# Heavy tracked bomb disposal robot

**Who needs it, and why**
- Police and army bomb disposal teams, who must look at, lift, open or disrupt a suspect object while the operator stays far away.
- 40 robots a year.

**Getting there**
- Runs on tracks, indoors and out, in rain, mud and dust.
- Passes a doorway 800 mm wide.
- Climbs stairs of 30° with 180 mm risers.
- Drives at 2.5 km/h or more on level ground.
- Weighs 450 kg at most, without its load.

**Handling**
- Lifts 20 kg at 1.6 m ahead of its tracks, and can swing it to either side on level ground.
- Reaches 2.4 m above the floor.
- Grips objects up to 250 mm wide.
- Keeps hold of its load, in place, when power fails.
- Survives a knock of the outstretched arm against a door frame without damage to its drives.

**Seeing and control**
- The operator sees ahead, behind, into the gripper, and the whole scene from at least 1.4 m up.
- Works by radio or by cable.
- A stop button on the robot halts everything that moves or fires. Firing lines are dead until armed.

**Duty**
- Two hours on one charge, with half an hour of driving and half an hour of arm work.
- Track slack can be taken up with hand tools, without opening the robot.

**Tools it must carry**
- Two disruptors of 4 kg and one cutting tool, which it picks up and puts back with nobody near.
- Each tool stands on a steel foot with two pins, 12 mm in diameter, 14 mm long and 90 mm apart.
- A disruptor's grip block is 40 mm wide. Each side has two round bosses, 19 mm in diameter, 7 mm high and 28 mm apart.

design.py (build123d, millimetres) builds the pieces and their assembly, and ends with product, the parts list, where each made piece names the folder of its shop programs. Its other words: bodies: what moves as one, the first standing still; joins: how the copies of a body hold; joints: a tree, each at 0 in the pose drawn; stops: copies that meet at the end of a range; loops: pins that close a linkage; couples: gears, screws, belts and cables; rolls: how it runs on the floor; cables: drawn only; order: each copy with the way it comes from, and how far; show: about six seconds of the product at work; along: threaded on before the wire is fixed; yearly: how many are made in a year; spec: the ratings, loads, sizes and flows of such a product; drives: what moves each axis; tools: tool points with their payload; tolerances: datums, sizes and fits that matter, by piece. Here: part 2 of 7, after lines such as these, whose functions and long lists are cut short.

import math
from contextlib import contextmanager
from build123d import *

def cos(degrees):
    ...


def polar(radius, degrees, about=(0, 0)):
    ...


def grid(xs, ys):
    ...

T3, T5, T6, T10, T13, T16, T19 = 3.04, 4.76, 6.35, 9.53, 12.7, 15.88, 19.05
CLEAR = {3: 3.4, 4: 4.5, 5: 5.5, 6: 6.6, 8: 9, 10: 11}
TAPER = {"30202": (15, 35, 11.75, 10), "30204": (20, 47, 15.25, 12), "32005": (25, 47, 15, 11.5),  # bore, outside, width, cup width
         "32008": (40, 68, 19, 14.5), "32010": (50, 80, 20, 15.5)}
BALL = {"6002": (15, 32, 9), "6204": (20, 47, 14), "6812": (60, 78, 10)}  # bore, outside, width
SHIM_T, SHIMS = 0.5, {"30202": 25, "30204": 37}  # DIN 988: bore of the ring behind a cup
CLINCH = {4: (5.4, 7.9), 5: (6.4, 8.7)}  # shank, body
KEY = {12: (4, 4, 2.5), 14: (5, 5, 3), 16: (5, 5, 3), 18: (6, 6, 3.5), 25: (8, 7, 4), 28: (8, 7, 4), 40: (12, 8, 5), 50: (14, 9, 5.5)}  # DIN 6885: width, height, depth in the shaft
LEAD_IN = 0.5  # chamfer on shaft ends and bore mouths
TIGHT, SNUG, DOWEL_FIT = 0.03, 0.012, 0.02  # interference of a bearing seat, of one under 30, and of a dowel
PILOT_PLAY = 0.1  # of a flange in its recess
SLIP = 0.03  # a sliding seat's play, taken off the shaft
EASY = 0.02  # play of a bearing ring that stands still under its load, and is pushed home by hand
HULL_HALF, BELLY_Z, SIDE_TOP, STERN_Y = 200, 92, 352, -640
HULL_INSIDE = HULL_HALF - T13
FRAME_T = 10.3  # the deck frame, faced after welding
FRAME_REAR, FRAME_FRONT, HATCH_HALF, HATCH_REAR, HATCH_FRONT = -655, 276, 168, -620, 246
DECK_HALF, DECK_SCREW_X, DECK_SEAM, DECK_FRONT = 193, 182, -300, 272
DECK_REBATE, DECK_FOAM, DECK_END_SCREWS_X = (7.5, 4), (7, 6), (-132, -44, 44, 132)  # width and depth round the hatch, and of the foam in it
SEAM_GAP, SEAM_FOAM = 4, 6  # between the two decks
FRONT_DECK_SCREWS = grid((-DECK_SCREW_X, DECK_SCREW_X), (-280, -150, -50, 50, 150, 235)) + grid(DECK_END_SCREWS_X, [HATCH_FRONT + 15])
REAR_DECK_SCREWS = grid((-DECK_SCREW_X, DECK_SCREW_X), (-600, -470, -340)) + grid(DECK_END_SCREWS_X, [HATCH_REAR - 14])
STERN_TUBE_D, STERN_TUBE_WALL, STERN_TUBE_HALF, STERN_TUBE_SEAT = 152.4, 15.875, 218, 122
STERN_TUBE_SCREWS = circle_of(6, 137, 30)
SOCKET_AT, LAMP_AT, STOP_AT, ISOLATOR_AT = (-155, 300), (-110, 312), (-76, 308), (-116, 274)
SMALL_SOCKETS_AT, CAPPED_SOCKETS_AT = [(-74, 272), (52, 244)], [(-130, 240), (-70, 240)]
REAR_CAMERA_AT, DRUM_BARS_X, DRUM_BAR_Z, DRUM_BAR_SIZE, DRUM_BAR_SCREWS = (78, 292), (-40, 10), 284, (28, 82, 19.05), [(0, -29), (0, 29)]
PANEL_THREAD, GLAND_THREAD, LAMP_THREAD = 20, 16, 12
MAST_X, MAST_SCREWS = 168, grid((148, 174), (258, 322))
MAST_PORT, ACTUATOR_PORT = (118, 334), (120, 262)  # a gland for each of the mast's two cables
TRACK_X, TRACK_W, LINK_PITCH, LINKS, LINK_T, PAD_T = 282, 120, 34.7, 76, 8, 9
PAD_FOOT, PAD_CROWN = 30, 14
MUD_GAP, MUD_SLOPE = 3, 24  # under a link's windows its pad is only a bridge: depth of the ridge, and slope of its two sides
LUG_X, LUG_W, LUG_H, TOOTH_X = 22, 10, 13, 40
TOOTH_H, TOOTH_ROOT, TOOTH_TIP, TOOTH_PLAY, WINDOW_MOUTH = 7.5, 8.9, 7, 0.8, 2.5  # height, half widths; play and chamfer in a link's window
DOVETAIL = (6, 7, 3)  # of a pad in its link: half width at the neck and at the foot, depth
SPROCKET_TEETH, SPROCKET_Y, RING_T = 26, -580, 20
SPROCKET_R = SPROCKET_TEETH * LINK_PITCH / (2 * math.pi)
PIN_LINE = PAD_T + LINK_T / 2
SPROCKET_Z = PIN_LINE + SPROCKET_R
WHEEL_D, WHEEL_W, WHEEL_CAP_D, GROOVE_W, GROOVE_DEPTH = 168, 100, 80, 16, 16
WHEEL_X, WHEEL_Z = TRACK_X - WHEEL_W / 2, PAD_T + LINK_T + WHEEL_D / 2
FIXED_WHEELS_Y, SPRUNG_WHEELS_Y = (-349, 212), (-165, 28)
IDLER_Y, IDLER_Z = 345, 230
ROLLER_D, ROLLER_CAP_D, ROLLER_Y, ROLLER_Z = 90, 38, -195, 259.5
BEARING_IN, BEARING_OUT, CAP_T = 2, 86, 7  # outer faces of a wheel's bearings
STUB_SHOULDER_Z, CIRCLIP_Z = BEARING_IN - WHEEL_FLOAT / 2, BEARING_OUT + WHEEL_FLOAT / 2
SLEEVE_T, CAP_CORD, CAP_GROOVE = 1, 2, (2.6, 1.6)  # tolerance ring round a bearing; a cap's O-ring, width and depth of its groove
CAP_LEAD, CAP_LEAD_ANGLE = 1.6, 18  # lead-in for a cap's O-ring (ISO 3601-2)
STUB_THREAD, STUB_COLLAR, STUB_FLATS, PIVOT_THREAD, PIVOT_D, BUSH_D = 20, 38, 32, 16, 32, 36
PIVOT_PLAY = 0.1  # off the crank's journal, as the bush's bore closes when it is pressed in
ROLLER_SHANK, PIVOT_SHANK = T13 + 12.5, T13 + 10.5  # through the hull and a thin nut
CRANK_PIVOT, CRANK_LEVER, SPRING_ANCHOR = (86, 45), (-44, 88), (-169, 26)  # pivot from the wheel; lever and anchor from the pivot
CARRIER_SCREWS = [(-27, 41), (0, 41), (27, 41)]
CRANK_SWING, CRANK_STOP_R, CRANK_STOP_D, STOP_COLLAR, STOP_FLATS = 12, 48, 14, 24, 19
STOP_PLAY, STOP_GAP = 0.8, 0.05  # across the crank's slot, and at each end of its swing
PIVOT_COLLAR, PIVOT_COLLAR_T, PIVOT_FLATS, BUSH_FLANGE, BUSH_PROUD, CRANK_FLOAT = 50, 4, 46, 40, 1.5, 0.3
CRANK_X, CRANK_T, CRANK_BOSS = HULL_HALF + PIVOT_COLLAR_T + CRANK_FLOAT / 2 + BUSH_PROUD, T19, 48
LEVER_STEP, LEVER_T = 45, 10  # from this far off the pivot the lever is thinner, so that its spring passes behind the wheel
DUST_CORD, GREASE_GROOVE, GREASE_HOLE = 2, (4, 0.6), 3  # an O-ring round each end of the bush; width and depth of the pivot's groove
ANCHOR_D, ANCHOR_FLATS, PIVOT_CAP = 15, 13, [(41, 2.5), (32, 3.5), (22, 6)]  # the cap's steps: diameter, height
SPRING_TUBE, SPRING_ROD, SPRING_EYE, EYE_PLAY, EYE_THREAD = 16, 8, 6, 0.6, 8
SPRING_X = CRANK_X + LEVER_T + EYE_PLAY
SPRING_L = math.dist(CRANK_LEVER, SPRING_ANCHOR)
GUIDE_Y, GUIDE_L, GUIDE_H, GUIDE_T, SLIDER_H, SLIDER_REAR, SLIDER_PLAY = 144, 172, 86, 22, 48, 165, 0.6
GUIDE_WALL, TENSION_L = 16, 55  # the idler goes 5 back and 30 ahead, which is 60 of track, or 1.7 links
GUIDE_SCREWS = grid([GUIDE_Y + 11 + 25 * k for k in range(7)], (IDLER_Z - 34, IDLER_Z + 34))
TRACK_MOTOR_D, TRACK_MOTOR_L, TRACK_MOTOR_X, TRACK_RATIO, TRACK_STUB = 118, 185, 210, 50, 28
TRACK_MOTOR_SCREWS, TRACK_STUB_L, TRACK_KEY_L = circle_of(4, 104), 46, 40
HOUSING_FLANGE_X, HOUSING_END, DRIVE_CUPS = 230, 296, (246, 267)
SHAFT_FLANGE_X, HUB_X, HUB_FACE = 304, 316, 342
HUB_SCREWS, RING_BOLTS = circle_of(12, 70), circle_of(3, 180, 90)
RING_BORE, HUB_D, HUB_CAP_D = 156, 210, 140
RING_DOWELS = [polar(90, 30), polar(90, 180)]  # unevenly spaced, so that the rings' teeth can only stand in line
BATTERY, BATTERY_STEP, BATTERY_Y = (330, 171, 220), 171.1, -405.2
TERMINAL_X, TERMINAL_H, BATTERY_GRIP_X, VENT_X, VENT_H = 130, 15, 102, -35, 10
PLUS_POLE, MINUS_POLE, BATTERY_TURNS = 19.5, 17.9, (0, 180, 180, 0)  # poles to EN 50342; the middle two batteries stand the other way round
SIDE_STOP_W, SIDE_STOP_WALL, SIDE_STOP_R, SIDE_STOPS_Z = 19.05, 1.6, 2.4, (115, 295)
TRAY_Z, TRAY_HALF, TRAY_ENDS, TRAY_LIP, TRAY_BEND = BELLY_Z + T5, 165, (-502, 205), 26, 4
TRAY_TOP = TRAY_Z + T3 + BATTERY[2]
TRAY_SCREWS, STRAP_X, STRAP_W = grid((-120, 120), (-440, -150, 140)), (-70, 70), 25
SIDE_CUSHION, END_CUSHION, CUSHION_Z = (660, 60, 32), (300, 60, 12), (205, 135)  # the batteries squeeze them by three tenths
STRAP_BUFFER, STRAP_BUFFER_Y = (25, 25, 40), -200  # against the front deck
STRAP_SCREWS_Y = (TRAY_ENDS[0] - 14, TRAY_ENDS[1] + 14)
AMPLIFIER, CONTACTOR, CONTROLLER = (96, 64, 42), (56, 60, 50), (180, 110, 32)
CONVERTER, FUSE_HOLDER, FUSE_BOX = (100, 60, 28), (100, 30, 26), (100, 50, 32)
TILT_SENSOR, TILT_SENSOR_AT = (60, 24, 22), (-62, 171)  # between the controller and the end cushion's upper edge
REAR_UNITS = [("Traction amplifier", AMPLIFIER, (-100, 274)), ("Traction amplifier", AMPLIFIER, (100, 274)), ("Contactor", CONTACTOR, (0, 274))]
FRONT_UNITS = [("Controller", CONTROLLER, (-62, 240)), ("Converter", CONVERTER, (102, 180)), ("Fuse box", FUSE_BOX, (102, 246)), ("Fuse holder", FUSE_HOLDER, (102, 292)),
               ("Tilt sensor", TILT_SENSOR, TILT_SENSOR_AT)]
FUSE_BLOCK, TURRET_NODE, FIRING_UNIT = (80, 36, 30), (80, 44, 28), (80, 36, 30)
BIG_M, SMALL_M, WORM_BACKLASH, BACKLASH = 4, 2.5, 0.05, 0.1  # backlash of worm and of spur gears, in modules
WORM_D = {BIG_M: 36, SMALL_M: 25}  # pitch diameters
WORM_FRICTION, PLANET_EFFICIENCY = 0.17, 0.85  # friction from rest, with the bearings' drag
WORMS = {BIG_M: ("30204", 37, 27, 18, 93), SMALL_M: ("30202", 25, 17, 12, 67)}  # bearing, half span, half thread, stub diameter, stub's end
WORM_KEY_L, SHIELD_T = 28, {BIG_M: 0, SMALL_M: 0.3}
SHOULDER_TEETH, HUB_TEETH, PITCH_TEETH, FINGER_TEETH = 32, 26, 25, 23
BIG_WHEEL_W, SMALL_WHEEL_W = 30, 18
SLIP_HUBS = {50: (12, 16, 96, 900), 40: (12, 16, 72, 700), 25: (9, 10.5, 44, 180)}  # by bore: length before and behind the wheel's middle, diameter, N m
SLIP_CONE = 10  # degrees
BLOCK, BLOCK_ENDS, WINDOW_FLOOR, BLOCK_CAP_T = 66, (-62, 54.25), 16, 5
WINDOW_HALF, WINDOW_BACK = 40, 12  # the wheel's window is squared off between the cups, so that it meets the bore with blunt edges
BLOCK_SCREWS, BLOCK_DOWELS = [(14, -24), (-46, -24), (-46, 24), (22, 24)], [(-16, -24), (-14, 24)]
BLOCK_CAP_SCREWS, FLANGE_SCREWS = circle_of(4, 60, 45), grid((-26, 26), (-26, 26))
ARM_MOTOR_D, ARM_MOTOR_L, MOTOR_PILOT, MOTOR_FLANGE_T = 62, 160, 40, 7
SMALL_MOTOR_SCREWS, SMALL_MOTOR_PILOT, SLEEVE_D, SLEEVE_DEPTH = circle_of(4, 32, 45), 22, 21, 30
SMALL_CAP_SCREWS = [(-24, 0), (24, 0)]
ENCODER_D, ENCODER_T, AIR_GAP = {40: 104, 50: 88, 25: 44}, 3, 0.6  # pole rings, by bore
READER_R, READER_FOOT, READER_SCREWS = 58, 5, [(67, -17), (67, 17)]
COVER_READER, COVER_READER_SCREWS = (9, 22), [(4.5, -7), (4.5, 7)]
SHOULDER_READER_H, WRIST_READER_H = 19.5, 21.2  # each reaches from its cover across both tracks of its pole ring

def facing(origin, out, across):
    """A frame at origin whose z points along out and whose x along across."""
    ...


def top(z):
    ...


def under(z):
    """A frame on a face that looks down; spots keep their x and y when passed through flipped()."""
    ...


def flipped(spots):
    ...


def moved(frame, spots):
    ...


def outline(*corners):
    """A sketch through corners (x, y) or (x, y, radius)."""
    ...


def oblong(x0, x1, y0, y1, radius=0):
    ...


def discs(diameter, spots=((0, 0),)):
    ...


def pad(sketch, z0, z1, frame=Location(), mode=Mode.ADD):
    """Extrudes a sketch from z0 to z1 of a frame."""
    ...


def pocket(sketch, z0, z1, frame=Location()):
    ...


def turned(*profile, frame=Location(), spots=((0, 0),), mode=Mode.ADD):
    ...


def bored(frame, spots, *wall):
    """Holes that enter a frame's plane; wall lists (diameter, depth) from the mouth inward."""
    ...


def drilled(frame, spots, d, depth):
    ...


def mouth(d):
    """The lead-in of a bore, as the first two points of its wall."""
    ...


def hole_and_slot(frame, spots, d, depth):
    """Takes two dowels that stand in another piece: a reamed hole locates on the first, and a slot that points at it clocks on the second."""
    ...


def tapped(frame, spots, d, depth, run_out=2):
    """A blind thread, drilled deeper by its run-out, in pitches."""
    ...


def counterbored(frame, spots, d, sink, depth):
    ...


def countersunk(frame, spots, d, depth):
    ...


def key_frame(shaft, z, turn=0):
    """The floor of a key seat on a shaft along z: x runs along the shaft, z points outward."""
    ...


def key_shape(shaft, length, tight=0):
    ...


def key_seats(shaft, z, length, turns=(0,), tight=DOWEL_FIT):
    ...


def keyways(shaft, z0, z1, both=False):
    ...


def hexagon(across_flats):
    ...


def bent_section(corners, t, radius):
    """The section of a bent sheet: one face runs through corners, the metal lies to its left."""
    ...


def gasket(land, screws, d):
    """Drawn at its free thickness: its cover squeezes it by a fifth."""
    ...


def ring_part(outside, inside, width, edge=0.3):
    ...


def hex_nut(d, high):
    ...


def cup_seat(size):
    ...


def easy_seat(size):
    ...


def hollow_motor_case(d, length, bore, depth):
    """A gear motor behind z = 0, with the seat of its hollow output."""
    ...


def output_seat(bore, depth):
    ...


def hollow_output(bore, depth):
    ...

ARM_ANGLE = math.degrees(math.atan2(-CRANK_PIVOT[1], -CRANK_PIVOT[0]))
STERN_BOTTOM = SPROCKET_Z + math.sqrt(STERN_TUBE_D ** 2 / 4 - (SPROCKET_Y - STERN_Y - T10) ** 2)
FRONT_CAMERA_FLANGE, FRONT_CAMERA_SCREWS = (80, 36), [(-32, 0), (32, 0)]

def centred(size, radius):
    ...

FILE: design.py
def make_stern_panel():
    """X is the hull's x, Y its z; the outer face is on top."""
    with BuildPart() as panel:
        pad(oblong(-HULL_INSIDE, HULL_INSIDE, STERN_BOTTOM, SIDE_TOP), 0, T10)
        face = top(T10)
        drilled(face, [SOCKET_AT, STOP_AT, ISOLATOR_AT, REAR_CAMERA_AT, *CAPPED_SOCKETS_AT], PANEL_THREAD, T10)
        drilled(face, [LAMP_AT, ACTUATOR_PORT, *SMALL_SOCKETS_AT], LAMP_THREAD, T10)
        drilled(face, [MAST_PORT], GLAND_THREAD, T10)
        drilled(face, [(x, DRUM_BAR_Z + dz) for x in DRUM_BARS_X for _, dz in DRUM_BAR_SCREWS], 6, T10)
        drilled(face, MAST_SCREWS, CLEAR[8], T10)
    return panel.part


def hatch(wider=0):
    return oblong(-HATCH_HALF - wider, HATCH_HALF + wider, HATCH_REAR - wider, HATCH_FRONT + wider, 5 + wider)


def make_deck_frame():
    """Both decks bear on its faced top, so that the rebate's depth sets the gasket's squeeze."""
    wide, deep = DECK_REBATE
    with BuildPart() as frame:
        pad(oblong(-HULL_HALF, HULL_HALF, FRAME_REAR, FRAME_FRONT, 8), 0, FRAME_T)
        pocket(hatch(), 0, FRAME_T)
        pocket(hatch(wide), FRAME_T - deep, FRAME_T)
        drilled(top(FRAME_T), FRONT_DECK_SCREWS + REAR_DECK_SCREWS, 8, FRAME_T)
    return frame.part


def make_deck_gasket():
    """Closed-cell EPDM, inside all deck screws. It is drawn free, and the decks squeeze it by a third"""
    wide, t = DECK_FOAM
    with BuildPart() as foam:
        pad(hatch(wide) - hatch(), 0, t)
    return foam.part


def make_seam_strip():
    """The rear deck squeezes it by a third"""
    return cushion(2 * DECK_HALF - 12, 10, SEAM_FOAM)


def make_drum_bar():
    """One of the two stern rails that take the cable drum."""
    w, h, t = DRUM_BAR_SIZE
    with BuildPart() as bar:
        pad(oblong(-w / 2, w / 2, -h / 2, h / 2, 3), 0, t)
        counterbored(top(t), DRUM_BAR_SCREWS, 6, 7, t)
    return bar.part


def panel_part(thread_d, *head):
    """A sealed part that screws into the stern panel: head lists (diameter, height) outward from the panel's face."""
    with BuildPart() as part:
        turned((0, -22), (thread_d - 4, -22), (thread_d - 4, -T10 - 1), (thread_d, -T10 - 1), (thread_d, 0), *head, (0, head[-1][1]))
    return part.part


def make_charging_socket():
    return panel_part(PANEL_THREAD, (36, 0), (36, 6), (40, 6), (40, 28, 3))


def make_capped_socket():
    return panel_part(PANEL_THREAD, (28, 0), (28, 5), (32, 5), (32, 20, 3))


def make_small_socket():
    return panel_part(LAMP_THREAD, (22, 0), (22, 4), (18, 4), (18, 8), (24, 8), (24, 20, 2))


def make_ready_lamp():
    return panel_part(LAMP_THREAD, (16, 0), (16, 4), (13, 4), (13, 10, 3))


def make_stop_button():
    return panel_part(PANEL_THREAD, (27, 0), (27, 8), (18, 8), (18, 16), (30, 16), (30, 27, 4))


def make_isolator():
    """Screwed into the stern panel from inside; z = 0 is the panel's outer face."""
    with BuildPart() as switch:
        turned((0, -T10 - 24), (40, -T10 - 24, 2), (40, -T10), (PANEL_THREAD, -T10), (PANEL_THREAD, 0), (16, 0), (16, 7, LEAD_IN), (0, 7))
    return switch.part


def make_isolator_knob():
    with BuildPart() as knob:
        turned((16, 0), (34, 0), (34, 10, 2), (0, 10), (0, 7), (16, 7))
        pad(oblong(-20, 20, -5, 5, 3), 10, 28, Rot(0, 0, 20))
    return knob.part


def make_rear_camera():
    return panel_part(PANEL_THREAD, (44, 0), (44, 8), (52, 8), (52, 56, 2), (42, 56), (38, 50))


def make_camera_gasket():
    return gasket(centred(FRONT_CAMERA_FLANGE, 6) - discs(20), FRONT_CAMERA_SCREWS, 4)


def make_front_camera():
    with BuildPart() as camera:
        pad(centred(FRONT_CAMERA_FLANGE, 6), 0, 4)
        turned((0, 4), (34, 4), (34, 30, 2), (26, 30), (22, 26), (0, 26))
        drilled(top(4), FRONT_CAMERA_SCREWS, CLEAR[4], 4)
    return camera.part


# ---------------------------------------------------------------- batteries and electronics

TRAY_PATH = [(TRAY_ENDS[0] - TRAY_LIP, TRAY_TOP - T3), (TRAY_ENDS[0], TRAY_TOP - T3), (TRAY_ENDS[0], TRAY_Z), (TRAY_ENDS[1], TRAY_Z),
             (TRAY_ENDS[1], TRAY_TOP - T3), (TRAY_ENDS[1] + TRAY_LIP, TRAY_TOP - T3)]
TRAY_WALLS = [(facing((0, TRAY_ENDS[0], 0), (0, -1, 0), (1, 0, 0)), REAR_UNITS), (facing((0, TRAY_ENDS[1], 0), (0, 1, 0), (-1, 0, 0)), FRONT_UNITS)]


def unit_screws(size, at=(0, 0)):
    return [(at[0] + side * (size[0] / 2 + 6), at[1]) for side in (-1, 1)]


def make_battery_tray():
    with BuildPart() as tray:
        pad(bent_section(TRAY_PATH, T3, TRAY_BEND), -TRAY_HALF, TRAY_HALF, Plane.YZ.location)
        countersunk(top(TRAY_Z + T3), TRAY_SCREWS, 4, T3)
        drilled(top(TRAY_TOP), grid(STRAP_X, STRAP_SCREWS_Y), CLINCH[5][0], T3)
        for wall, units in TRAY_WALLS:
            drilled(wall, [spot for _, size, at in units for spot in unit_screws(size, at)], CLINCH[4][0], T3)
    return tray.part


def make_battery_strap():
    with BuildPart() as strap:
        pad(oblong(-STRAP_W / 2, STRAP_W / 2, STRAP_SCREWS_Y[0] - 11, STRAP_SCREWS_Y[1] + 11, 4), 0, T6)
        drilled(top(T6), grid([0], STRAP_SCREWS_Y), CLEAR[5], T6)
    return strap.part


def make_battery():
    long, wide, high = BATTERY
    with BuildPart() as battery:
        pad(oblong(-long / 2, long / 2, -wide / 2, wide / 2, 8), 0, high)
        pad(discs(PLUS_POLE, [(TERMINAL_X, 0)]), high, high + TERMINAL_H)
        pad(discs(MINUS_POLE, [(-TERMINAL_X, 0)]), high, high + TERMINAL_H)
        pad(discs(6, [(VENT_X, 0)]), high, high + VENT_H)
        for x in (-BATTERY_GRIP_X, BATTERY_GRIP_X):
            pocket(oblong(x - 14, x + 14, -55, 55, 6), high - 30, high)
            pad(oblong(x - 14, x - 4, -56, 56), high - 8, high)
    return battery.part


def make_side_stop():
    """Welded along a hull side. It stops the batteries 7 short of the nearest stud"""
    with BuildPart() as rail:
        pad(square(SIDE_STOP_W, SIDE_STOP_R) - square(SIDE_STOP_W - 2 * SIDE_STOP_WALL, SIDE_STOP_R - SIDE_STOP_WALL), -SIDE_CUSHION[0] / 2, SIDE_CUSHION[0] / 2)
    return rail.part


def cushion(long, wide, t):
    with BuildPart() as strip:
        pad(oblong(-long / 2, long / 2, -wide / 2, wide / 2), 0, t)
    return strip.part


def make_side_cushion():
    return cushion(*SIDE_CUSHION)


def make_end_cushion():
    return cushion(*END_CUSHION)


def make_strap_buffer():
    return cushion(*STRAP_BUFFER)


def boxed_unit(size, fins=0):
    """A boxed electrical unit on a foot with two screw ears."""
    w, h, t = size
    with BuildPart() as unit:
        pad(oblong(-w / 2 - 11, w / 2 + 11, -h / 2, h / 2, 2), 0, 3)
        pad(oblong(-w / 2, w / 2, -h / 2, h / 2, 3), 3, t)
        for k in range(fins):
            pocket(oblong(-2, 2, -h / 2, h / 2), t - 6, t, Pos((k + 0.5) * w / fins - w / 2, 0))
        drilled(top(3), unit_screws(size), CLEAR[4], 3)
    return unit.part


def make_traction_amplifier():
    return boxed_unit(AMPLIFIER, 8)


def make_contactor():
    return boxed_unit(CONTACTOR)


def make_controller():
    return boxed_unit(CONTROLLER, 12)


def make_converter():
    return boxed_unit(CONVERTER, 8)


def make_fuse_box():
    return boxed_unit(FUSE_BOX)


def make_fuse_holder():
    return boxed_unit(FUSE_HOLDER)


def make_tilt_sensor():
    return boxed_unit(TILT_SENSOR)


def make_fuse_block():
    return boxed_unit(FUSE_BLOCK)


def make_turret_node():
    return boxed_unit(TURRET_NODE, 6)


def make_firing_unit():
    return boxed_unit(FIRING_UNIT)


def make_breather():
    return panel_part(PANEL_THREAD, (26, 0), (26, 5), (24, 5), (24, 12, 2))


# ---------------------------------------------------------------- track drive

def make_track_motor():
    with BuildPart() as case:
        hollow_motor_case(TRACK_MOTOR_D, TRACK_MOTOR_L, TRACK_STUB, TRACK_STUB_L)
        turned((60, 0), (cup_seat("32008") - SLIP, 0), (cup_seat("32008") - SLIP, 3, LEAD_IN), (60, 3))
        drilled(top(0), TRACK_MOTOR_SCREWS, 8, 18)
    return case.part


def make_track_motor_output():
    return hollow_output(TRACK_STUB, TRACK_STUB_L)


def make_drive_housing():
    seat, spigot, (inner, outer) = cup_seat("32008"), STERN_TUBE_SEAT - 0.5, DRIVE_CUPS  # the tube is welded after boring
    with BuildPart() as housing:
        turned((seat, TRACK_MOTOR_X, LEAD_IN), (spigot, TRACK_MOTOR_X, 1), (spigot, STERN_TUBE_HALF), (152, STERN_TUBE_HALF), (152, HOUSING_FLANGE_X, 1), (86, HOUSING_FLANGE_X),
               (86, HOUSING_END, 2), (seat, HOUSING_END, LEAD_IN), (seat, outer), (60, outer), (60, inner), (seat, inner))
        face = top(HOUSING_FLANGE_X)
        counterbored(face, TRACK_MOTOR_SCREWS, 8, 9, HOUSING_FLANGE_X - TRACK_MOTOR_X)
        drilled(face, STERN_TUBE_SCREWS, CLEAR[8], HOUSING_FLANGE_X - STERN_TUBE_HALF)
    return housing.part


DRIVE_CONES = (DRIVE_CUPS[0] - TAPER["32008"][2], DRIVE_CUPS[1] + TAPER["32008"][2])
DRIVE_THREAD, STUB_END = (214, DRIVE_CONES[0] + 1), TRACK_MOTOR_X - TRACK_STUB_L + 1
DRIVE_KEY_X = STUB_END + 3 + TRACK_KEY_L / 2


def make_sprocket_shaft():
    with BuildPart() as shaft:
        turned((0, STUB_END), (TRACK_STUB - SLIP, STUB_END, 1), (TRACK_STUB - SLIP, DRIVE_THREAD[0]), (40 - SLIP, DRIVE_THREAD[0], 1.2), (40 - SLIP, DRIVE_CUPS[1] - 1), (40 + TIGHT, DRIVE_CUPS[1]),
               (40 + TIGHT, DRIVE_CONES[1]), (50, DRIVE_CONES[1], 1), (50, SHAFT_FLANGE_X), (86 - PILOT_PLAY, SHAFT_FLANGE_X, LEAD_IN), (86 - PILOT_PLAY, HUB_X + 3, LEAD_IN), (0, HUB_X + 3))
        drilled(top(HUB_X + 3), HUB_SCREWS, 5, HUB_X + 3 - SHAFT_FLANGE_X)
        key_seats(TRACK_STUB, DRIVE_KEY_X, TRACK_KEY_L)
    return shaft.part


RINGS_X = (TRACK_X - TOOTH_X - RING_T / 2, TRACK_X + TOOTH_X - RING_T / 2)
HUB_BACK = RINGS_X[1] + RING_T


def make_sprocket_hub():
    with BuildPart() as hub:
        turned((0, HUB_X + 3), (86, HUB_X + 3), (86, HUB_X, LEAD_IN), (RING_BORE - 0.1, HUB_X, 1), (RING_BORE - 0.1, HUB_BACK), (HUB_D, HUB_BACK), (HUB_D, HUB_BACK + 5, 1),
               (HUB_CAP_D, HUB_BACK + 5), (HUB_CAP_D, HUB_FACE, 3), (0, HUB_FACE))
        counterbored(top(HUB_FACE), HUB_SCREWS, 5, 5, HUB_FACE - HUB_X)
        drilled(top(HUB_BACK + 5), RING_BOLTS, CLEAR[10], 5)
    return hub.part


def make_sprocket_ring():
    """A link lies on each flat, and the tooth stands in its window, midway between two hinge pins."""
    flat = SPROCKET_R * cos(180 / SPROCKET_TEETH) - LINK_T / 2 - 0.06
    flank = [(flat, LINK_PITCH / 2 - 3), (flat, TOOTH_ROOT, 3.3), (flat + TOOTH_H, TOOTH_TIP)]
    tooth = [(r, -u, *round_) for r, u, *round_ in flank] + flank[::-1]
    with BuildPart() as ring:
        pad(outline(*[(*moved(Rot(0, 0, 360 * (k + 0.5) / SPROCKET_TEETH - 90), [(r, u)])[0], *round_) for k in range(SPROCKET_TEETH) for r, u, *round_ in tooth]), 0, RING_T)
        drilled(top(RING_T), [(0, 0)], RING_BORE, RING_T)
        drilled(top(RING_T), RING_BOLTS, CLEAR[10], RING_T)
        drilled(top(RING_T), RING_DOWELS, 8, RING_T)
    return ring.part


def make_sprocket_drum():
    """Spaces the two toothed rings"""
    long = RINGS_X[1] - RINGS_X[0] - RING_T
    with BuildPart() as drum:
        turned((RING_BORE + 4, 0), (200, 0, 1), (200, long, 1), (RING_BORE + 4, long))
        drilled(top(long), RING_BOLTS, CLEAR[10], long)
        drilled(top(long), RING_DOWELS, 8 - 3 * DOWEL_FIT, long)
    return drum.part


def make_ring_washer():
    return ring_part(20, 10.5, 2, 0.1)


# ---------------------------------------------------------------- wheels and suspension

def wheel_body(d, cap, size):
    """Three discs, with the grooves of the guide lugs between them."""
    (_, outside, width), seat = BALL[size], BALL[size][1] + 2 * SLEEVE_T
    grooves = [WHEEL_W / 2 + side * LUG_X for side in (-1, 1)]
    rim = [p for z in grooves for p in ((d, z - GROOVE_W / 2), (d - 2 * GROOVE_DEPTH, z - GROOVE_W / 2), (d - 2 * GROOVE_DEPTH, z + GROOVE_W / 2), (d, z + GROOVE_W / 2))]
    lead_in = [(cap + 2 * CAP_LEAD * math.tan(math.radians(CAP_LEAD_ANGLE)), WHEEL_W), (cap, WHEEL_W - CAP_LEAD)]
    with BuildPart() as wheel:
        turned((seat, 0, LEAD_IN), (d, 0, 3), *rim, (d, WHEEL_W, 3), *lead_in, (cap, WHEEL_W - CAP_T), (seat, WHEEL_W - CAP_T, LEAD_IN),
               (seat, BEARING_OUT - width), (outside - 5, BEARING_OUT - width), (outside - 5, BEARING_IN + width), (seat, BEARING_IN + width))
    return wheel.part


def make_road_wheel():
    return wheel_body(WHEEL_D, WHEEL_CAP_D, "6204")


def make_return_roller():
    return wheel_body(ROLLER_D, ROLLER_CAP_D, "6002")


def make_tolerance_ring(size):
    """Its waves keep a bearing tight in nylon that is warm or wet; drawn smooth"""
    _, outside, width = BALL[size]
    return ring_part(outside + 2 * (SLEEVE_T + TIGHT), outside - 2 * SNUG, width)


def cap_disc(d):
    """An O-ring in its rim seals and holds it."""
    (wide, deep), rim = CAP_GROOVE, d + 0.1
    near, far = (CAP_T - wide) / 2, (CAP_T + wide) / 2
    with BuildPart() as cap:
        turned((0, 0), (rim, 0, LEAD_IN), (rim, near), (d - 2 * deep, near), (d - 2 * deep, far), (rim, far), (rim, CAP_T, LEAD_IN), (0, CAP_T))
    return cap.part


def make_wheel_cap():
    return cap_disc(WHEEL_CAP_D)


def make_roller_cap():
    return cap_disc(ROLLER_CAP_D)


CIRCLIP = {15: (14.3, 1, 1.1), 20: (19, 1.2, 1.3)}  # DIN 471: groove diameter, thickness, groove width


def spanner_flats(across, z0, z1):
    for turn in (0, 180):
        pocket(oblong(across / 2, across, -across, across), z0, z1, Rot(0, 0, turn))


def stub_axle(size, foot, shank):
    """z = 0 is the wheel's inner face; the stub stands on a face at foot and reaches shank into it."""
    d = BALL[size][0]
    groove, _, wide = CIRCLIP[d]
    journal, z = d - EASY, foot - WHEEL_X
    with BuildPart() as stub:
        turned((0, z - shank), (STUB_THREAD, z - shank, 1.2), (STUB_THREAD, z - 3), (STUB_THREAD - 2.4, z - 3), (STUB_THREAD - 2.4, z), (STUB_COLLAR, z), (STUB_COLLAR, -1, 1), (d + 6, -1), (d + 6, STUB_SHOULDER_Z),
               (journal, STUB_SHOULDER_Z), (journal, CIRCLIP_Z), (groove, CIRCLIP_Z), (groove, CIRCLIP_Z + wide), (journal, CIRCLIP_Z + wide), (journal, BEARING_OUT + 5, 1), (0, BEARING_OUT + 5))
        spanner_flats(STUB_FLATS, z, -1)
    return stub.part


def make_wheel_stub():
    return stub_axle("6204", CRANK_X + CRANK_T, CRANK_T - 0.9)


def make_fixed_stub():
    return stub_axle("6204", HULL_HALF + T16, T16 - 0.9)


def make_roller_stub():
    return stub_axle("6002", HULL_HALF, ROLLER_SHANK)


def circlip(d):
    groove, t, _ = CIRCLIP[d]
    with BuildPart() as clip:
        turned((groove, 0), (d + 4, 0), (d + 4, t), (groove, t))
        pocket(oblong(0, d, -1.2, 1.2), 0, t)
    return clip.part


def make_wheel_circlip():
    return circlip(20)


def make_roller_circlip():
    return circlip(15)


def make_stub_nut():
    return hex_nut(STUB_THREAD, 10)


def make_tension_nut():
    return hex_nut(8, 4)


def make_wheel_carrier():
    """Carries a fixed road wheel, whose axis is just above the belly line"""
    with BuildPart() as carrier:
        pad(outline((-22, -24, 16), (22, -24, 16), (46, 56, 12), (-46, 56, 12)), 0, T16)
        drilled(top(T16), [(0, 0)], STUB_THREAD, T16)
        drilled(top(T16), CARRIER_SCREWS, CLEAR[10], T16)
    return carrier.part


def grease_way(radius):
    """Halfway through the crank, looking ahead from its pivot."""
    return facing((radius, 0, CRANK_T / 2), (1, 0, 0), (0, 1, 0))


def make_bell_crank():
    """Its pivot is the origin; X is the hull's y."""
    wheel, arc = (-CRANK_PIVOT[0], -CRANK_PIVOT[1]), CRANK_SWING - math.degrees((STOP_PLAY - 2 * STOP_GAP) / CRANK_STOP_R)
    with BuildPart() as crank:
        with BuildSketch():
            Circle(CRANK_BOSS / 2)
            SlotCenterPoint((wheel[0] / 2, wheel[1] / 2), (0, 0), 44)
            SlotCenterPoint((CRANK_LEVER[0] / 2, CRANK_LEVER[1] / 2), (0, 0), 26)
            with BuildLine(mode=Mode.PRIVATE) as travel:
                CenterArc((0, 0), CRANK_STOP_R, ARM_ANGLE - arc / 2, arc)
            SlotArc(travel.edge(), CRANK_STOP_D + STOP_PLAY, mode=Mode.SUBTRACT)
        extrude(amount=CRANK_T)
        pocket(oblong(LEVER_STEP, 120, -20, 20), LEVER_T, CRANK_T, Rot(0, 0, math.degrees(math.atan2(CRANK_LEVER[1], CRANK_LEVER[0]))))
        for spot, d in (((0, 0), BUSH_D), (wheel, STUB_THREAD), (CRANK_LEVER, 6)):
            drilled(top(CRANK_T), [spot], d, CRANK_T)
        drilled(grease_way(CRANK_BOSS / 2), [(0, 0)], 6, 10)
    return crank.part


def make_left_bell_crank():
    with BuildPart() as crank:
        add(make_bell_crank())
        mirror(about=Plane.XY, mode=Mode.REPLACE)
    return crank.part


def make_crank_bush():
    """It is longer than the crank is thick, so that turned faces alone set the end float. Its edges bear 13 MPa as the spring gives, and 51 at rest on a kerb."""
    end = CRANK_T + BUSH_PROUD
    with BuildPart() as bush:
        turned((PIVOT_D, -BUSH_PROUD, 0.3), (BUSH_FLANGE, -BUSH_PROUD), (BUSH_FLANGE, 0), (BUSH_D + 0.05, 0), (BUSH_D + 0.05, end, 0.3), (PIVOT_D, end, 0.3))
        drilled(grease_way(BUSH_FLANGE / 2), [(0, 0)], GREASE_HOLE, 6)
    return bush.part


def make_grease_nipple():
    """DIN 71412 A, M6"""
    with BuildPart() as nipple:
        turned((2, -5), (6, -5, 0.6), (6, 0), (6, 3), (4.5, 5), (4.5, 6), (6.5, 7), (6.5, 8.5), (4, 10.5), (2, 10.5))
        pad(hexagon(7) - discs(2), 0, 3)
    return nipple.part


PIVOT_END = CRANK_X - HULL_HALF + CRANK_T + BUSH_PROUD + CRANK_FLOAT / 2


def make_crank_pivot():
    """z = 0 is the hull's outer face, on which its collar stands. A groove leads the grease round its journal."""
    journal, middle, (wide, deep) = PIVOT_D - PIVOT_PLAY, CRANK_X - HULL_HALF + CRANK_T / 2, GREASE_GROOVE
    groove = [(journal, middle - wide / 2), (journal - 2 * deep, middle - wide / 2), (journal - 2 * deep, middle + wide / 2), (journal, middle + wide / 2)]
    with BuildPart() as pin:
        turned((0, -PIVOT_SHANK), (PIVOT_THREAD, -PIVOT_SHANK, 1.2), (PIVOT_THREAD, 0), (PIVOT_COLLAR, 0), (PIVOT_COLLAR, PIVOT_COLLAR_T), (journal, PIVOT_COLLAR_T),
               *groove, (journal, PIVOT_END, LEAD_IN), (0, PIVOT_END))
        spanner_flats(PIVOT_FLATS, 0, PIVOT_COLLAR_T)
        tapped(top(PIVOT_END), [(0, 0)], 8, 13)
    return pin.part


def make_pivot_cap():
    """Its low rim passes behind the wheel."""
    (rim, low), (step_d, middle), (d, t) = PIVOT_CAP
    with BuildPart() as cap:
        turned((0, 0), (rim, 0), (rim, low, LEAD_IN), (step_d, low), (step_d, middle), (d, middle), (d, t, LEAD_IN), (0, t))
        countersunk(top(t), [(0, 0)], 8, t)
    return cap.part


def make_stop_pin():
    """Stands in the crank's slot and ends its swing both ways; z = 0 is the hull's outer face"""
    collar = CRANK_X - HULL_HALF - 0.5
    with BuildPart() as pin:
        turned((0, -12.5), (10, -12.5, 1), (10, -2.5), (7.6, -2.5), (7.6, 0), (STOP_COLLAR, 0), (STOP_COLLAR, collar, LEAD_IN), (CRANK_STOP_D, collar), (CRANK_STOP_D, 21, 1), (0, 21))
        spanner_flats(STOP_FLATS, 0, collar)
    return pin.part


def make_spring_anchor():
    high = SPRING_X - HULL_HALF - EYE_PLAY
    with BuildPart() as post:
        turned((0, -11), (8, -11, 0.8), (8, -2), (6, -2), (6, 0), (ANCHOR_D, 0), (ANCHOR_D, high, LEAD_IN), (0, high))
        spanner_flats(ANCHOR_FLATS, high - 8, high)
        tapped(top(high), [(0, 0)], 6, EYE_THREAD + 1.5)
    return post.part


def make_eye_screw():
    """Shoulder screw: z = 0 is the face that it is tightened on."""
    with BuildPart() as screw:
        turned((0, -EYE_THREAD), (6, -EYE_THREAD, 0.6), (6, 0), (7.97, 0), (7.97, 7), (13, 7), (13, 9, LEAD_IN), (0, 9))
        pocket(hexagon(4), 6, 9)
    return screw.part


SPRING_AXIS = facing((0, 0, SPRING_EYE / 2), (1, 0, 0), (0, 1, 0))

def make_gas_spring_tube():
    """The eye at the lever is the origin; the spring runs along +x."""
    with BuildPart() as tube:
        pad(discs(16), 0, SPRING_EYE)
        pad(oblong(0, 22, -5, 5), 0, SPRING_EYE)
        turned((0, 20), (SPRING_TUBE, 20, 2), (SPRING_TUBE, SPRING_L - 28, 1), (SPRING_ROD + 0.1, SPRING_L - 28), (SPRING_ROD + 0.1, 30), (0, 30), frame=SPRING_AXIS)
        drilled(top(SPRING_EYE), [(0, 0)], 8.1, SPRING_EYE)
    return tube.part


def make_gas_spring_rod():
    with BuildPart() as rod:
        pad(discs(16, [(SPRING_L, 0)]), 0, SPRING_EYE)
        pad(oblong(SPRING_L - 14, SPRING_L, -5, 5), 0, SPRING_EYE)
        turned((0, 32), (SPRING_ROD, 32), (SPRING_ROD, SPRING_L - 25), (12, SPRING_L - 25), (12, SPRING_L - 12), (0, SPRING_L - 12), frame=SPRING_AXIS)
        drilled(top(SPRING_EYE), [(SPRING_L, 0)], 8.1, SPRING_EYE)
    return rod.part


def make_idler_guide():
    """The slider runs in it, and the track pulls the slider against its screw; the origin is the middle of its rear end."""
    with BuildPart() as guide:
        pad(oblong(0, GUIDE_L, -GUIDE_H / 2, GUIDE_H / 2, 3), 0, GUIDE_T)
        pocket(oblong(GUIDE_WALL, GUIDE_L + 10, -SLIDER_H / 2 - SLIDER_PLAY / 2, SLIDER_H / 2 + SLIDER_PLAY / 2, 6.5), 0, T16 + SLIDER_PLAY)
        counterbored(top(GUIDE_T), GUIDE_SPOTS, 6, 6, GUIDE_T)
        drilled(TENSION_SCREW, [(0, 0)], 8, GUIDE_WALL)
    return guide.part


GUIDE_SPOTS = [(y - GUIDE_Y, z - IDLER_Z) for y, z in GUIDE_SCREWS]
TENSION_SCREW = facing((0, 0, T16 / 2), (-1, 0, 0), (0, 1, 0))


def make_idler_slider():
    with BuildPart() as slider:
        pad(oblong(SLIDER_REAR - IDLER_Y, SLIDER_H / 2, -SLIDER_H / 2, SLIDER_H / 2, 8), 0, T16)
        drilled(top(T16), [(0, 0)], STUB_THREAD, T16)
    return slider.part


# ---------------------------------------------------------------- tracks

def link_pins():
    """The hinge pins of one track, evenly spaced round sprocket, front road wheel and idler."""
    rounds = [((SPROCKET_Y, SPROCKET_Z), SPROCKET_R), ((FIXED_WHEELS_Y[1] + 7, PIN_LINE + 92), 92), ((IDLER_Y, IDLER_Z), math.hypot(WHEEL_D / 2 + LINK_T / 2, LINK_PITCH / 2))]
    pairs = list(zip(rounds, rounds[1:] + rounds[:1]))
    normals = [math.degrees(math.atan2(b[1] - a[1], b[0] - a[0]) - math.acos((ra - rb) / math.dist(a, b))) for (a, ra), (b, rb) in pairs]
    edges = []
    for ((a, ra), (b, rb)), enter, leave in zip(pairs, normals, normals[1:] + normals[:1]):
        middle = enter + (leave - enter) % 360 / 2
        edges += [Edge.make_line(polar(ra, enter, a), polar(rb, enter, b)), Edge.make_three_point_arc(*[polar(rb, angle, b) for angle in (enter, middle, leave)])]
    path = Wire(edges)
    return [path.position_at(k / LINKS) for k in range(LINKS)]


def link_frames():
    """The middle of each link: x along it, y inward."""
    pins = link_pins()
    return [Pos((a + b) / 2) * Rot(0, 0, math.degrees(math.atan2((b - a).Y, (b - a).X))) for a, b in zip(pins, pins[1:] + pins[:1])]


TOOTH_LANE = (TOOTH_X - RING_T / 2 - 1, TOOTH_X + RING_T / 2 + 1)


def make_link_belt():
    """Hinged nylon links closed into a loop, each with two guide lugs, two windows for the teeth and a dovetail for its pad; drawn as one"""
    frames, half, t, (neck, foot, deep) = link_frames(), LINK_PITCH / 2, LINK_T / 2, DOVETAIL
    loop = lambda *shape: outline(*[spot for frame in frames for spot in moved(frame, shape)])
    outside = loop((1.5 - half, -t), (-neck, -t), (-foot, deep - t), (foot, deep - t), (neck, -t), (half - 1.5, -t), (half, 1.5 - t))
    plain = outside - loop((2.5 - half, t), (half - 2.5, t))
    lugs = outside - loop((2.5 - half, t), (-6, t), (-3, t + LUG_H), (3, t + LUG_H), (6, t), (half - 2.5, t))
    root, tip = TOOTH_ROOT + TOOTH_PLAY, TOOTH_TIP + TOOTH_PLAY
    flank = [(root + WINDOW_MOUTH, t), (root - WINDOW_MOUTH * (root - tip) / LINK_T, t - WINDOW_MOUTH), (tip, -t)]
    knuckles = [outline(*moved(a, [(half - 2.5, t), *flank, (half - 1.5, -t), (half, 1.5 - t)]), *moved(b, [(1.5 - half, -t), *[(-x, y) for x, y in flank[::-1]], (2.5 - half, t)]))
                for a, b in zip(frames, frames[1:] + frames[:1])]
    lanes = [(0, plain), (LUG_X - LUG_W / 2, lugs), (LUG_X + LUG_W / 2, plain), (TOOTH_LANE[0], Sketch(knuckles)), (TOOTH_LANE[1], plain), (TRACK_W / 2, None)]
    with BuildPart() as belt:
        for (start, section), (end, _) in zip(lanes, lanes[1:]):
            pad(section, start, end)
        mirror(about=Plane.XY)
    return belt.part


def make_track_pad():
    """x runs along the link, y inward. Its dovetail takes the pull, and the bond on y = 0 keeps it from creeping sideways. A ridge under each window sheds what the tooth pushes through."""
    (neck, foot, deep), (inner, outer), end = DOVETAIL, TOOTH_LANE, TRACK_W / 2 - 1
    x, y = polar(PAD_FOOT, -MUD_SLOPE, (0, -MUD_GAP))
    with BuildPart() as cleat:
        with BuildSketch(Plane.XZ):
            Rectangle(PAD_FOOT, 2 * end)
        with BuildSketch(Plane.XZ.offset(PAD_T)):
            Rectangle(PAD_CROWN, TRACK_W - 6)
        loft()
        fillet(cleat.edges().filter_by(Axis.Z).group_by(Axis.Y)[0], 4)
        for z0, z1 in ((-end, -outer), (-inner, inner), (outer, end)):
            pad(outline((-neck, 0), (neck, 0), (foot, deep), (-foot, deep)), z0, z1)
        for z0, z1 in ((-outer, -inner), (inner, outer)):
            pocket(outline((-x, deep), (-x, y), (0, -MUD_GAP), (x, y), (x, deep)), z0, z1)
    return cleat.part


# ---------------------------------------------------------------- worm gears and their cartridges

FLANK = math.tan(math.radians(20))


def worm_lead(m):
    return math.pi * m


def worm_efficiency(m):
    slope = math.atan(m / WORM_D[m])
    return math.tan(slope) / math.tan(slope + math.atan(WORM_FRICTION / cos(20)))


def centres(m, teeth):
    return (m * teeth + WORM_D[m]) / 2


def wheel_outside(m, teeth):
    return m * (teeth + 2.4)


def tooth_wire(m, teeth):
    """Involute spur teeth, the first on +x."""
    radius = m * teeth / 2
    base, tip, root = radius * cos(20), radius + m, radius - 1.25 * m
    involute = lambda r: math.tan(math.acos(base / r)) - math.acos(base / r)
    half = lambda r: math.degrees(math.pi / 2 / teeth - BACKLASH * m / 2 / radius + involute(radius) - involute(max(r, base)))
    foot, edges = max(base, root), []
    for k in range(teeth):
        spot = lambda r, side, at=k: polar(r, 360 * at / teeth + side * half(r))
        flank = [foot, foot + 0.45 * (tip - foot), tip]
        edges += [Edge.make_three_point_arc(*[spot(r, -1) for r in flank]), Edge.make_line(spot(tip, -1), spot(tip, 1)),
                  Edge.make_three_point_arc(*[spot(r, 1) for r in flank[::-1]]), Edge.make_line(spot(root, 1), spot(root, -1, k + 1))]
        if foot > root:
            edges += [Edge.make_line(spot(root, side), spot(foot, side)) for side in (-1, 1)]
    return Wire(edges)


def flank_angle(m, teeth, radius, z):
    """Degrees from the middle of a worm wheel's tooth to its flank: what the worm's thread leaves of it as both turn."""
    a, lead, pitch_r, worm_r = centres(m, teeth), worm_lead(m), m * teeth / 2, WORM_D[m] / 2
    reach = math.acos(min(1, (a - math.sqrt((worm_r + m) ** 2 - z ** 2)) / radius))

    def left(turn):
        toward = a - radius * math.cos(turn)
        groove = lead / 4 + (math.hypot(toward, z) - worm_r) * FLANK - WORM_BACKLASH * m / 2
        return turn - (radius * math.sin(turn) - lead * math.atan2(z, toward) / 2 / math.pi - groove) / pitch_r
    return math.degrees(min(left(reach * k / 40) for k in range(-40, 41)))


def wheel_teeth(m, teeth, width):
    """Right-hand teeth about z = 0, throated so that they touch the worm along lines; the first is on +x."""
    outside, step = wheel_outside(m, teeth) / 2, 360 / teeth
    throat = math.sqrt((WORM_D[m] / 2 - m) ** 2 - (centres(m, teeth) - outside) ** 2)

    def gap(z):
        root = centres(m, teeth) - math.sqrt((WORM_D[m] / 2 + 1.2 * m) ** 2 - z ** 2)
        radii = [root + (outside + 0.2 - root) * k / 7 for k in range(8)]
        near = [(*polar(r, flank_angle(m, teeth, r, z)), z) for r in radii]
        far = [(*polar(r, step - flank_angle(m, teeth, r, -z)), z) for r in radii]
        beyond = (*polar(outside + m, step / 2), z)
        return Wire([Edge.make_spline(near, parameters=list(range(8))), Edge.make_line(near[-1], beyond), Edge.make_line(beyond, far[-1]), Edge.make_spline(far[::-1], parameters=list(range(8))), Edge.make_line(far[0], near[0])])
    with BuildSketch(Plane.XZ, mode=Mode.PRIVATE) as blank:
        with BuildLine():
            Polyline((outside, throat), (outside, width / 2), (0, width / 2), (0, -width / 2), (outside, -width / 2), (outside, -throat))
            ThreePointArc((outside, -throat), (m * (teeth / 2 + 1), 0), (outside, throat))
        make_face()
    revolve(blank.sketch, Axis.Z)
    cutter = Solid.make_loft([gap((width + 0.4) * k / 6) for k in range(-3, 4)])
    add([Rot(0, 0, k * step) * cutter for k in range(teeth)], mode=Mode.SUBTRACT, clean=False)


def slip_cones(bore, width):
    """The two cones between which a slip hub grips its wheel, as (diameter, z)."""
    d = SLIP_HUBS[bore][2]
    return [(d, -width / 2), (d - width * math.tan(math.radians(SLIP_CONE)), 0), (d, width / 2)]


def slip_wheel(m, teeth, width, bore):
    with BuildPart() as wheel:
        wheel_teeth(m, teeth, width)
        turned((0, -width / 2), *slip_cones(bore, width), (0, width / 2), mode=Mode.SUBTRACT)
    return wheel.part


def make_slip_hub(bore, width):
    """Its disc springs and setting nut lie inside and are not drawn"""
    (before, behind, d, _), (front, waist, back) = SLIP_HUBS[bore], slip_cones(bore, width)
    start = waist[0] + (front[0] - waist[0]) * before / (width / 2)
    with BuildPart() as hub:
        turned((bore, -before, LEAD_IN), (start, -before), waist, back, (d, behind), (bore, behind, LEAD_IN))
        keyways(bore, -before, behind, both=True)
    return hub.part


def make_shoulder_wheel():
    return slip_wheel(BIG_M, SHOULDER_TEETH, BIG_WHEEL_W, 50)


def make_hub_wheel():
    """The fixed wheel of turret and elbow."""
    return slip_wheel(BIG_M, HUB_TEETH, BIG_WHEEL_W, 40)


def make_pitch_wheel():
    return slip_wheel(SMALL_M, PITCH_TEETH, SMALL_WHEEL_W, 25)


def worm_groove(m):
    """Width of the groove at its root, and its root diameter."""
    return worm_lead(m) / 2 - 2.4 * m * FLANK, WORM_D[m] - 2.4 * m


def worm_blank(m, stock=0):
    """The worm's profile before its thread is cut; stock is left on the journals for grinding."""
    size, span, half, stub, end = WORMS[m]
    journal, width, shoulder = TAPER[size][0] + SNUG + 2 * stock, TAPER[size][2], span - SHIELD_T[m]
    neck, crest = worm_groove(m)[1] - 0.4, WORM_D[m] + 2 * m
    return [(0, -end), (stub - SLIP + 2 * stock, -end, LEAD_IN), (stub - SLIP + 2 * stock, 0.75 - span - width), (journal, 0.75 - span - width, LEAD_IN), (journal, -shoulder), (neck, -shoulder), (neck, -half),
            (crest, -half), (crest, half), (neck, half), (neck, shoulder), (journal, shoulder), (journal, span + width - 1, LEAD_IN), (0, span + width - 1)]


def worm_key(m):
    """Middle of the key in a worm's stub. The small worm's lies in an open seat, and goes in after the bearing."""
    return WORM_KEY_L / 2 - WORMS[m][4] + (1.5 if m == BIG_M else 0)


def worm(m):
    lead, half, stub, end = worm_lead(m), *WORMS[m][2:]
    (wide, root), deep = worm_groove(m), 2.2 * m + 0.5
    flare = wide / 2 + deep * FLANK
    section = Wire.make_polygon([(root / 2, 0, -wide / 2), (root / 2 + deep, 0, -flare), (root / 2 + deep, 0, flare), (root / 2, 0, wide / 2)])
    groove = Solid.sweep(Face(section), Wire([Edge.make_helix(lead, lead, root / 2)]), is_frenet=True)
    turns = math.ceil(half / lead + 0.5)
    with BuildPart() as screw:
        turned(*worm_blank(m), frame=Rot(0, 0, 37))
        for k in range(-turns, turns):
            add(top(k * lead) * groove, mode=Mode.SUBTRACT, clean=False)
        if m == BIG_M:
            key_seats(stub, worm_key(m), WORM_KEY_L)
        else:
            open_key_seats(stub, WORM_KEY_L - end, -end, (0,))
    return screw.part


def make_large_worm():
    return worm(BIG_M)


def make_small_worm():
    return worm(SMALL_M)


def make_bearing_shield():
    """Clamped behind the cone of a 30202, whose back is z = 0; its lip runs on the cup's face."""
    (bore, outside, width, cup), t = TAPER["30202"], SHIELD_T[SMALL_M]
    lip, rim = cup - width + SLIP, outside - 2.5
    with BuildPart() as shield:
        turned((bore + 0.05, 0), (rim, 0), (rim, lip), (rim + 2 * t, lip), (rim + 2 * t, t), (bore + 0.05, t))
    return shield.part


def cup_back(m):
    return WORMS[m][1] + TAPER[WORMS[m][0]][2]


WORM_AXIS = facing((0, 0, BLOCK / 2), (1, 0, 0), (0, 1, 0))


def make_worm_block():
    (motor_end, cap_end), half, seat = BLOCK_ENDS, BLOCK / 2, easy_seat("30204")
    with BuildPart() as block:
        pad(oblong(motor_end, cap_end, -half, half), 0, BLOCK)
        bored(WORM_AXIS * top(cap_end), [(0, 0)], *mouth(seat), (seat, cap_end + cup_back(BIG_M)))
        bored(WORM_AXIS * under(motor_end), [(0, 0)], *mouth(MOTOR_PILOT), (MOTOR_PILOT, 20))
        pocket(discs(wheel_outside(BIG_M, SHOULDER_TEETH) + 2, [(0, centres(BIG_M, SHOULDER_TEETH))]), WINDOW_FLOOR, BLOCK)
        pocket(oblong(-WINDOW_HALF, WINDOW_HALF, WINDOW_BACK, BLOCK, 10), WINDOW_FLOOR, BLOCK)
        tapped(WORM_AXIS * top(cap_end), BLOCK_CAP_SCREWS, 5, 9)
        tapped(WORM_AXIS * under(motor_end), FLANGE_SCREWS, 5, 8.5)
        tapped(under(0), flipped(BLOCK_SCREWS[:3]), 8, 13)
        drilled(under(0), flipped(BLOCK_SCREWS[3:]), 8, WINDOW_FLOOR)
        hole_and_slot(under(0), flipped(BLOCK_DOWELS), 6, 10)
    return block.part


def make_right_worm_block():
    with BuildPart() as block:
        add(make_worm_block())
        mirror(about=Plane.XZ, mode=Mode.REPLACE)
    return block.part


def make_block_cap():
    spigot, seat = BLOCK_ENDS[1] - cup_back(BIG_M) - SHIM_T, easy_seat("30204") - PILOT_PLAY
    with BuildPart() as cap:
        pad(oblong(-28, 28, -28, 28, 7), 0, BLOCK_CAP_T)
        turned((37, 0), (seat, 0), (seat, -spigot), (37, -spigot))
        countersunk(top(BLOCK_CAP_T), BLOCK_CAP_SCREWS, 5, BLOCK_CAP_T)
    return cap.part


def small_cap(cup_depth):
    spigot, seat = cup_depth - SHIM_T, easy_seat("30202") - PILOT_PLAY
    with BuildPart() as cap:
        pad(outline((-44, 0, 7), (0, -26, 20), (44, 0, 7), (0, 26, 20)), 0, BLOCK_CAP_T)
        turned((0, 0), (seat, 0), (seat, -spigot), (28, -spigot), (28, 1.5 - spigot), (0, 1.5 - spigot))
        countersunk(top(BLOCK_CAP_T), SMALL_CAP_SCREWS, 5, BLOCK_CAP_T)
    return cap.part


def flanged_motor(length, bore, depth):
    """A gear motor with a hollow output, on a square flange."""
    with BuildPart() as case:
        hollow_motor_case(ARM_MOTOR_D, length, bore, depth)
        turned((35, 0), (MOTOR_PILOT - SLIP, 0), (MOTOR_PILOT - SLIP, 2), (35, 2))
        pad(oblong(-BLOCK / 2, BLOCK / 2, -BLOCK / 2, BLOCK / 2, 6), -MOTOR_FLANGE_T, 0)
        drilled(top(0), FLANGE_SCREWS, CLEAR[5], MOTOR_FLANGE_T)
        output_seat(bore, depth)
    return case.part


def motor_body(d, length, pilot, shaft):
    """A gear motor behind z = 0: planetary head, motor, then brake and encoder."""
    turned((0, -length), (d - 8, -length, 2), (d - 8, -0.8 * length), (d - 5, -0.8 * length), (d - 5, -0.42 * length), (d, -0.42 * length), (d, 0), (pilot - SLIP, 0), (pilot - SLIP, 2, LEAD_IN), (0, 2))
    bored(top(2), [(0, 0)], (shaft + 0.1, 0), (shaft + 0.1, 16), (shaft + 7, 16), (shaft + 7, 22.05))


def motor_shaft(d, out, key_from):
    """An output shaft with its key."""
    with BuildPart() as shaft:
        turned((0, -20), (d + 6, -20), (d + 6, -14.05), (d - SLIP, -14.05), (d - SLIP, out, LEAD_IN), (0, out))
        pad(key_shape(d, out - key_from - 1), 0, KEY[d][1], key_frame(d, (out + key_from - 1) / 2))
    return shaft.part


def sleeve_shaft(out):
    """An output shaft that ends in a keyed sleeve for the small worm's stub."""
    bore, floor = WORMS[SMALL_M][3], out - SLEEVE_DEPTH
    with BuildPart() as shaft:
        turned((0, -20), (20, -20), (20, -14.05), (14 - SLIP, -14.05), (14 - SLIP, floor - 4), (SLEEVE_D, floor - 4), (SLEEVE_D, out, LEAD_IN), (bore, out, LEAD_IN), (bore, floor), (0, floor))
        keyways(bore, floor, out)
    return shaft.part


ARM_OUTPUT = WORMS[BIG_M][3], WORMS[BIG_M][4] + BLOCK_ENDS[0] + 1  # bore and depth
SLEEVE_MOUTH = WORMS[SMALL_M][4] + 1 - SLEEVE_DEPTH  # from the small worm's middle


def arm_motor():
    return flanged_motor(ARM_MOTOR_L, *ARM_OUTPUT)


make_turret_motor = make_shoulder_motor = make_elbow_motor = arm_motor


def arm_motor_shaft():
    return hollow_output(*ARM_OUTPUT)


make_turret_motor_shaft = make_shoulder_motor_shaft = make_elbow_motor_shaft = arm_motor_shaft


def small_motor(d, length):
    with BuildPart() as case:
        motor_body(d, length, SMALL_MOTOR_PILOT, 14)
        drilled(top(0), SMALL_MOTOR_SCREWS, 4, 10)
    return case.part


def encoder_ring(bore):
    return ring_part(ENCODER_D[bore], bore + 0.02, ENCODER_T)


def make_encoder_ring():
    return encoder_ring(40)


READER_TOP = BLOCK / 2 + SLIP_HUBS[40][1] + ENCODER_T + 1


def make_encoder_reader():
    """The joint's axis is the origin."""
    with BuildPart() as reader:
        pad(oblong(READER_R, READER_R + 18, -22, 22, 3), 0, READER_FOOT)
        pad(oblong(READER_R, READER_R + 18, -11, 11, 2), READER_FOOT, READER_TOP)
        pad(oblong(ENCODER_D[40] / 2 + AIR_GAP, READER_R + 3, -8, 8), READER_TOP - ENCODER_T - 1, READER_TOP)
        drilled(top(READER_FOOT), READER_SCREWS, CLEAR[4], READER_FOOT)
    return reader.part


def cover_reader(high):
    """It stands inside a cover; x = 0 looks at the pole ring."""
    deep, wide = COVER_READER
    with BuildPart() as reader:
        pad(oblong(0, deep, -wide / 2, wide / 2, 1), 0, high)
        drilled(under(0), COVER_READER_SCREWS, 3, 8)
    return reader.part


def make_cover_reader():
    return cover_reader(SHOULDER_READER_H)


def make_wrist_reader():
    return cover_reader(WRIST_READER_H)


def reader_place(axis, bore):
    """Where a cover reader stands, ahead of its joint's axis."""
    return Pos(axis[0] + ENCODER_D[bore] / 2 + AIR_GAP, axis[1])


def face_seal(inside, section, fitted):
    """A V-ring: it sits on z = 0, and its lip is drawn half a millimetre into the face that it runs on."""
    free, outside, body = round(0.978 * inside, 1), inside + 2 * section, 0.55 * fitted  # it is stretched onto its seat
    with BuildPart() as seal:
        turned((free, 0), (outside, 0), (outside, body), (inside + 4, body), (outside, fitted + 0.5), (outside - 2, fitted + 0.5), (free, body))
    return seal.part
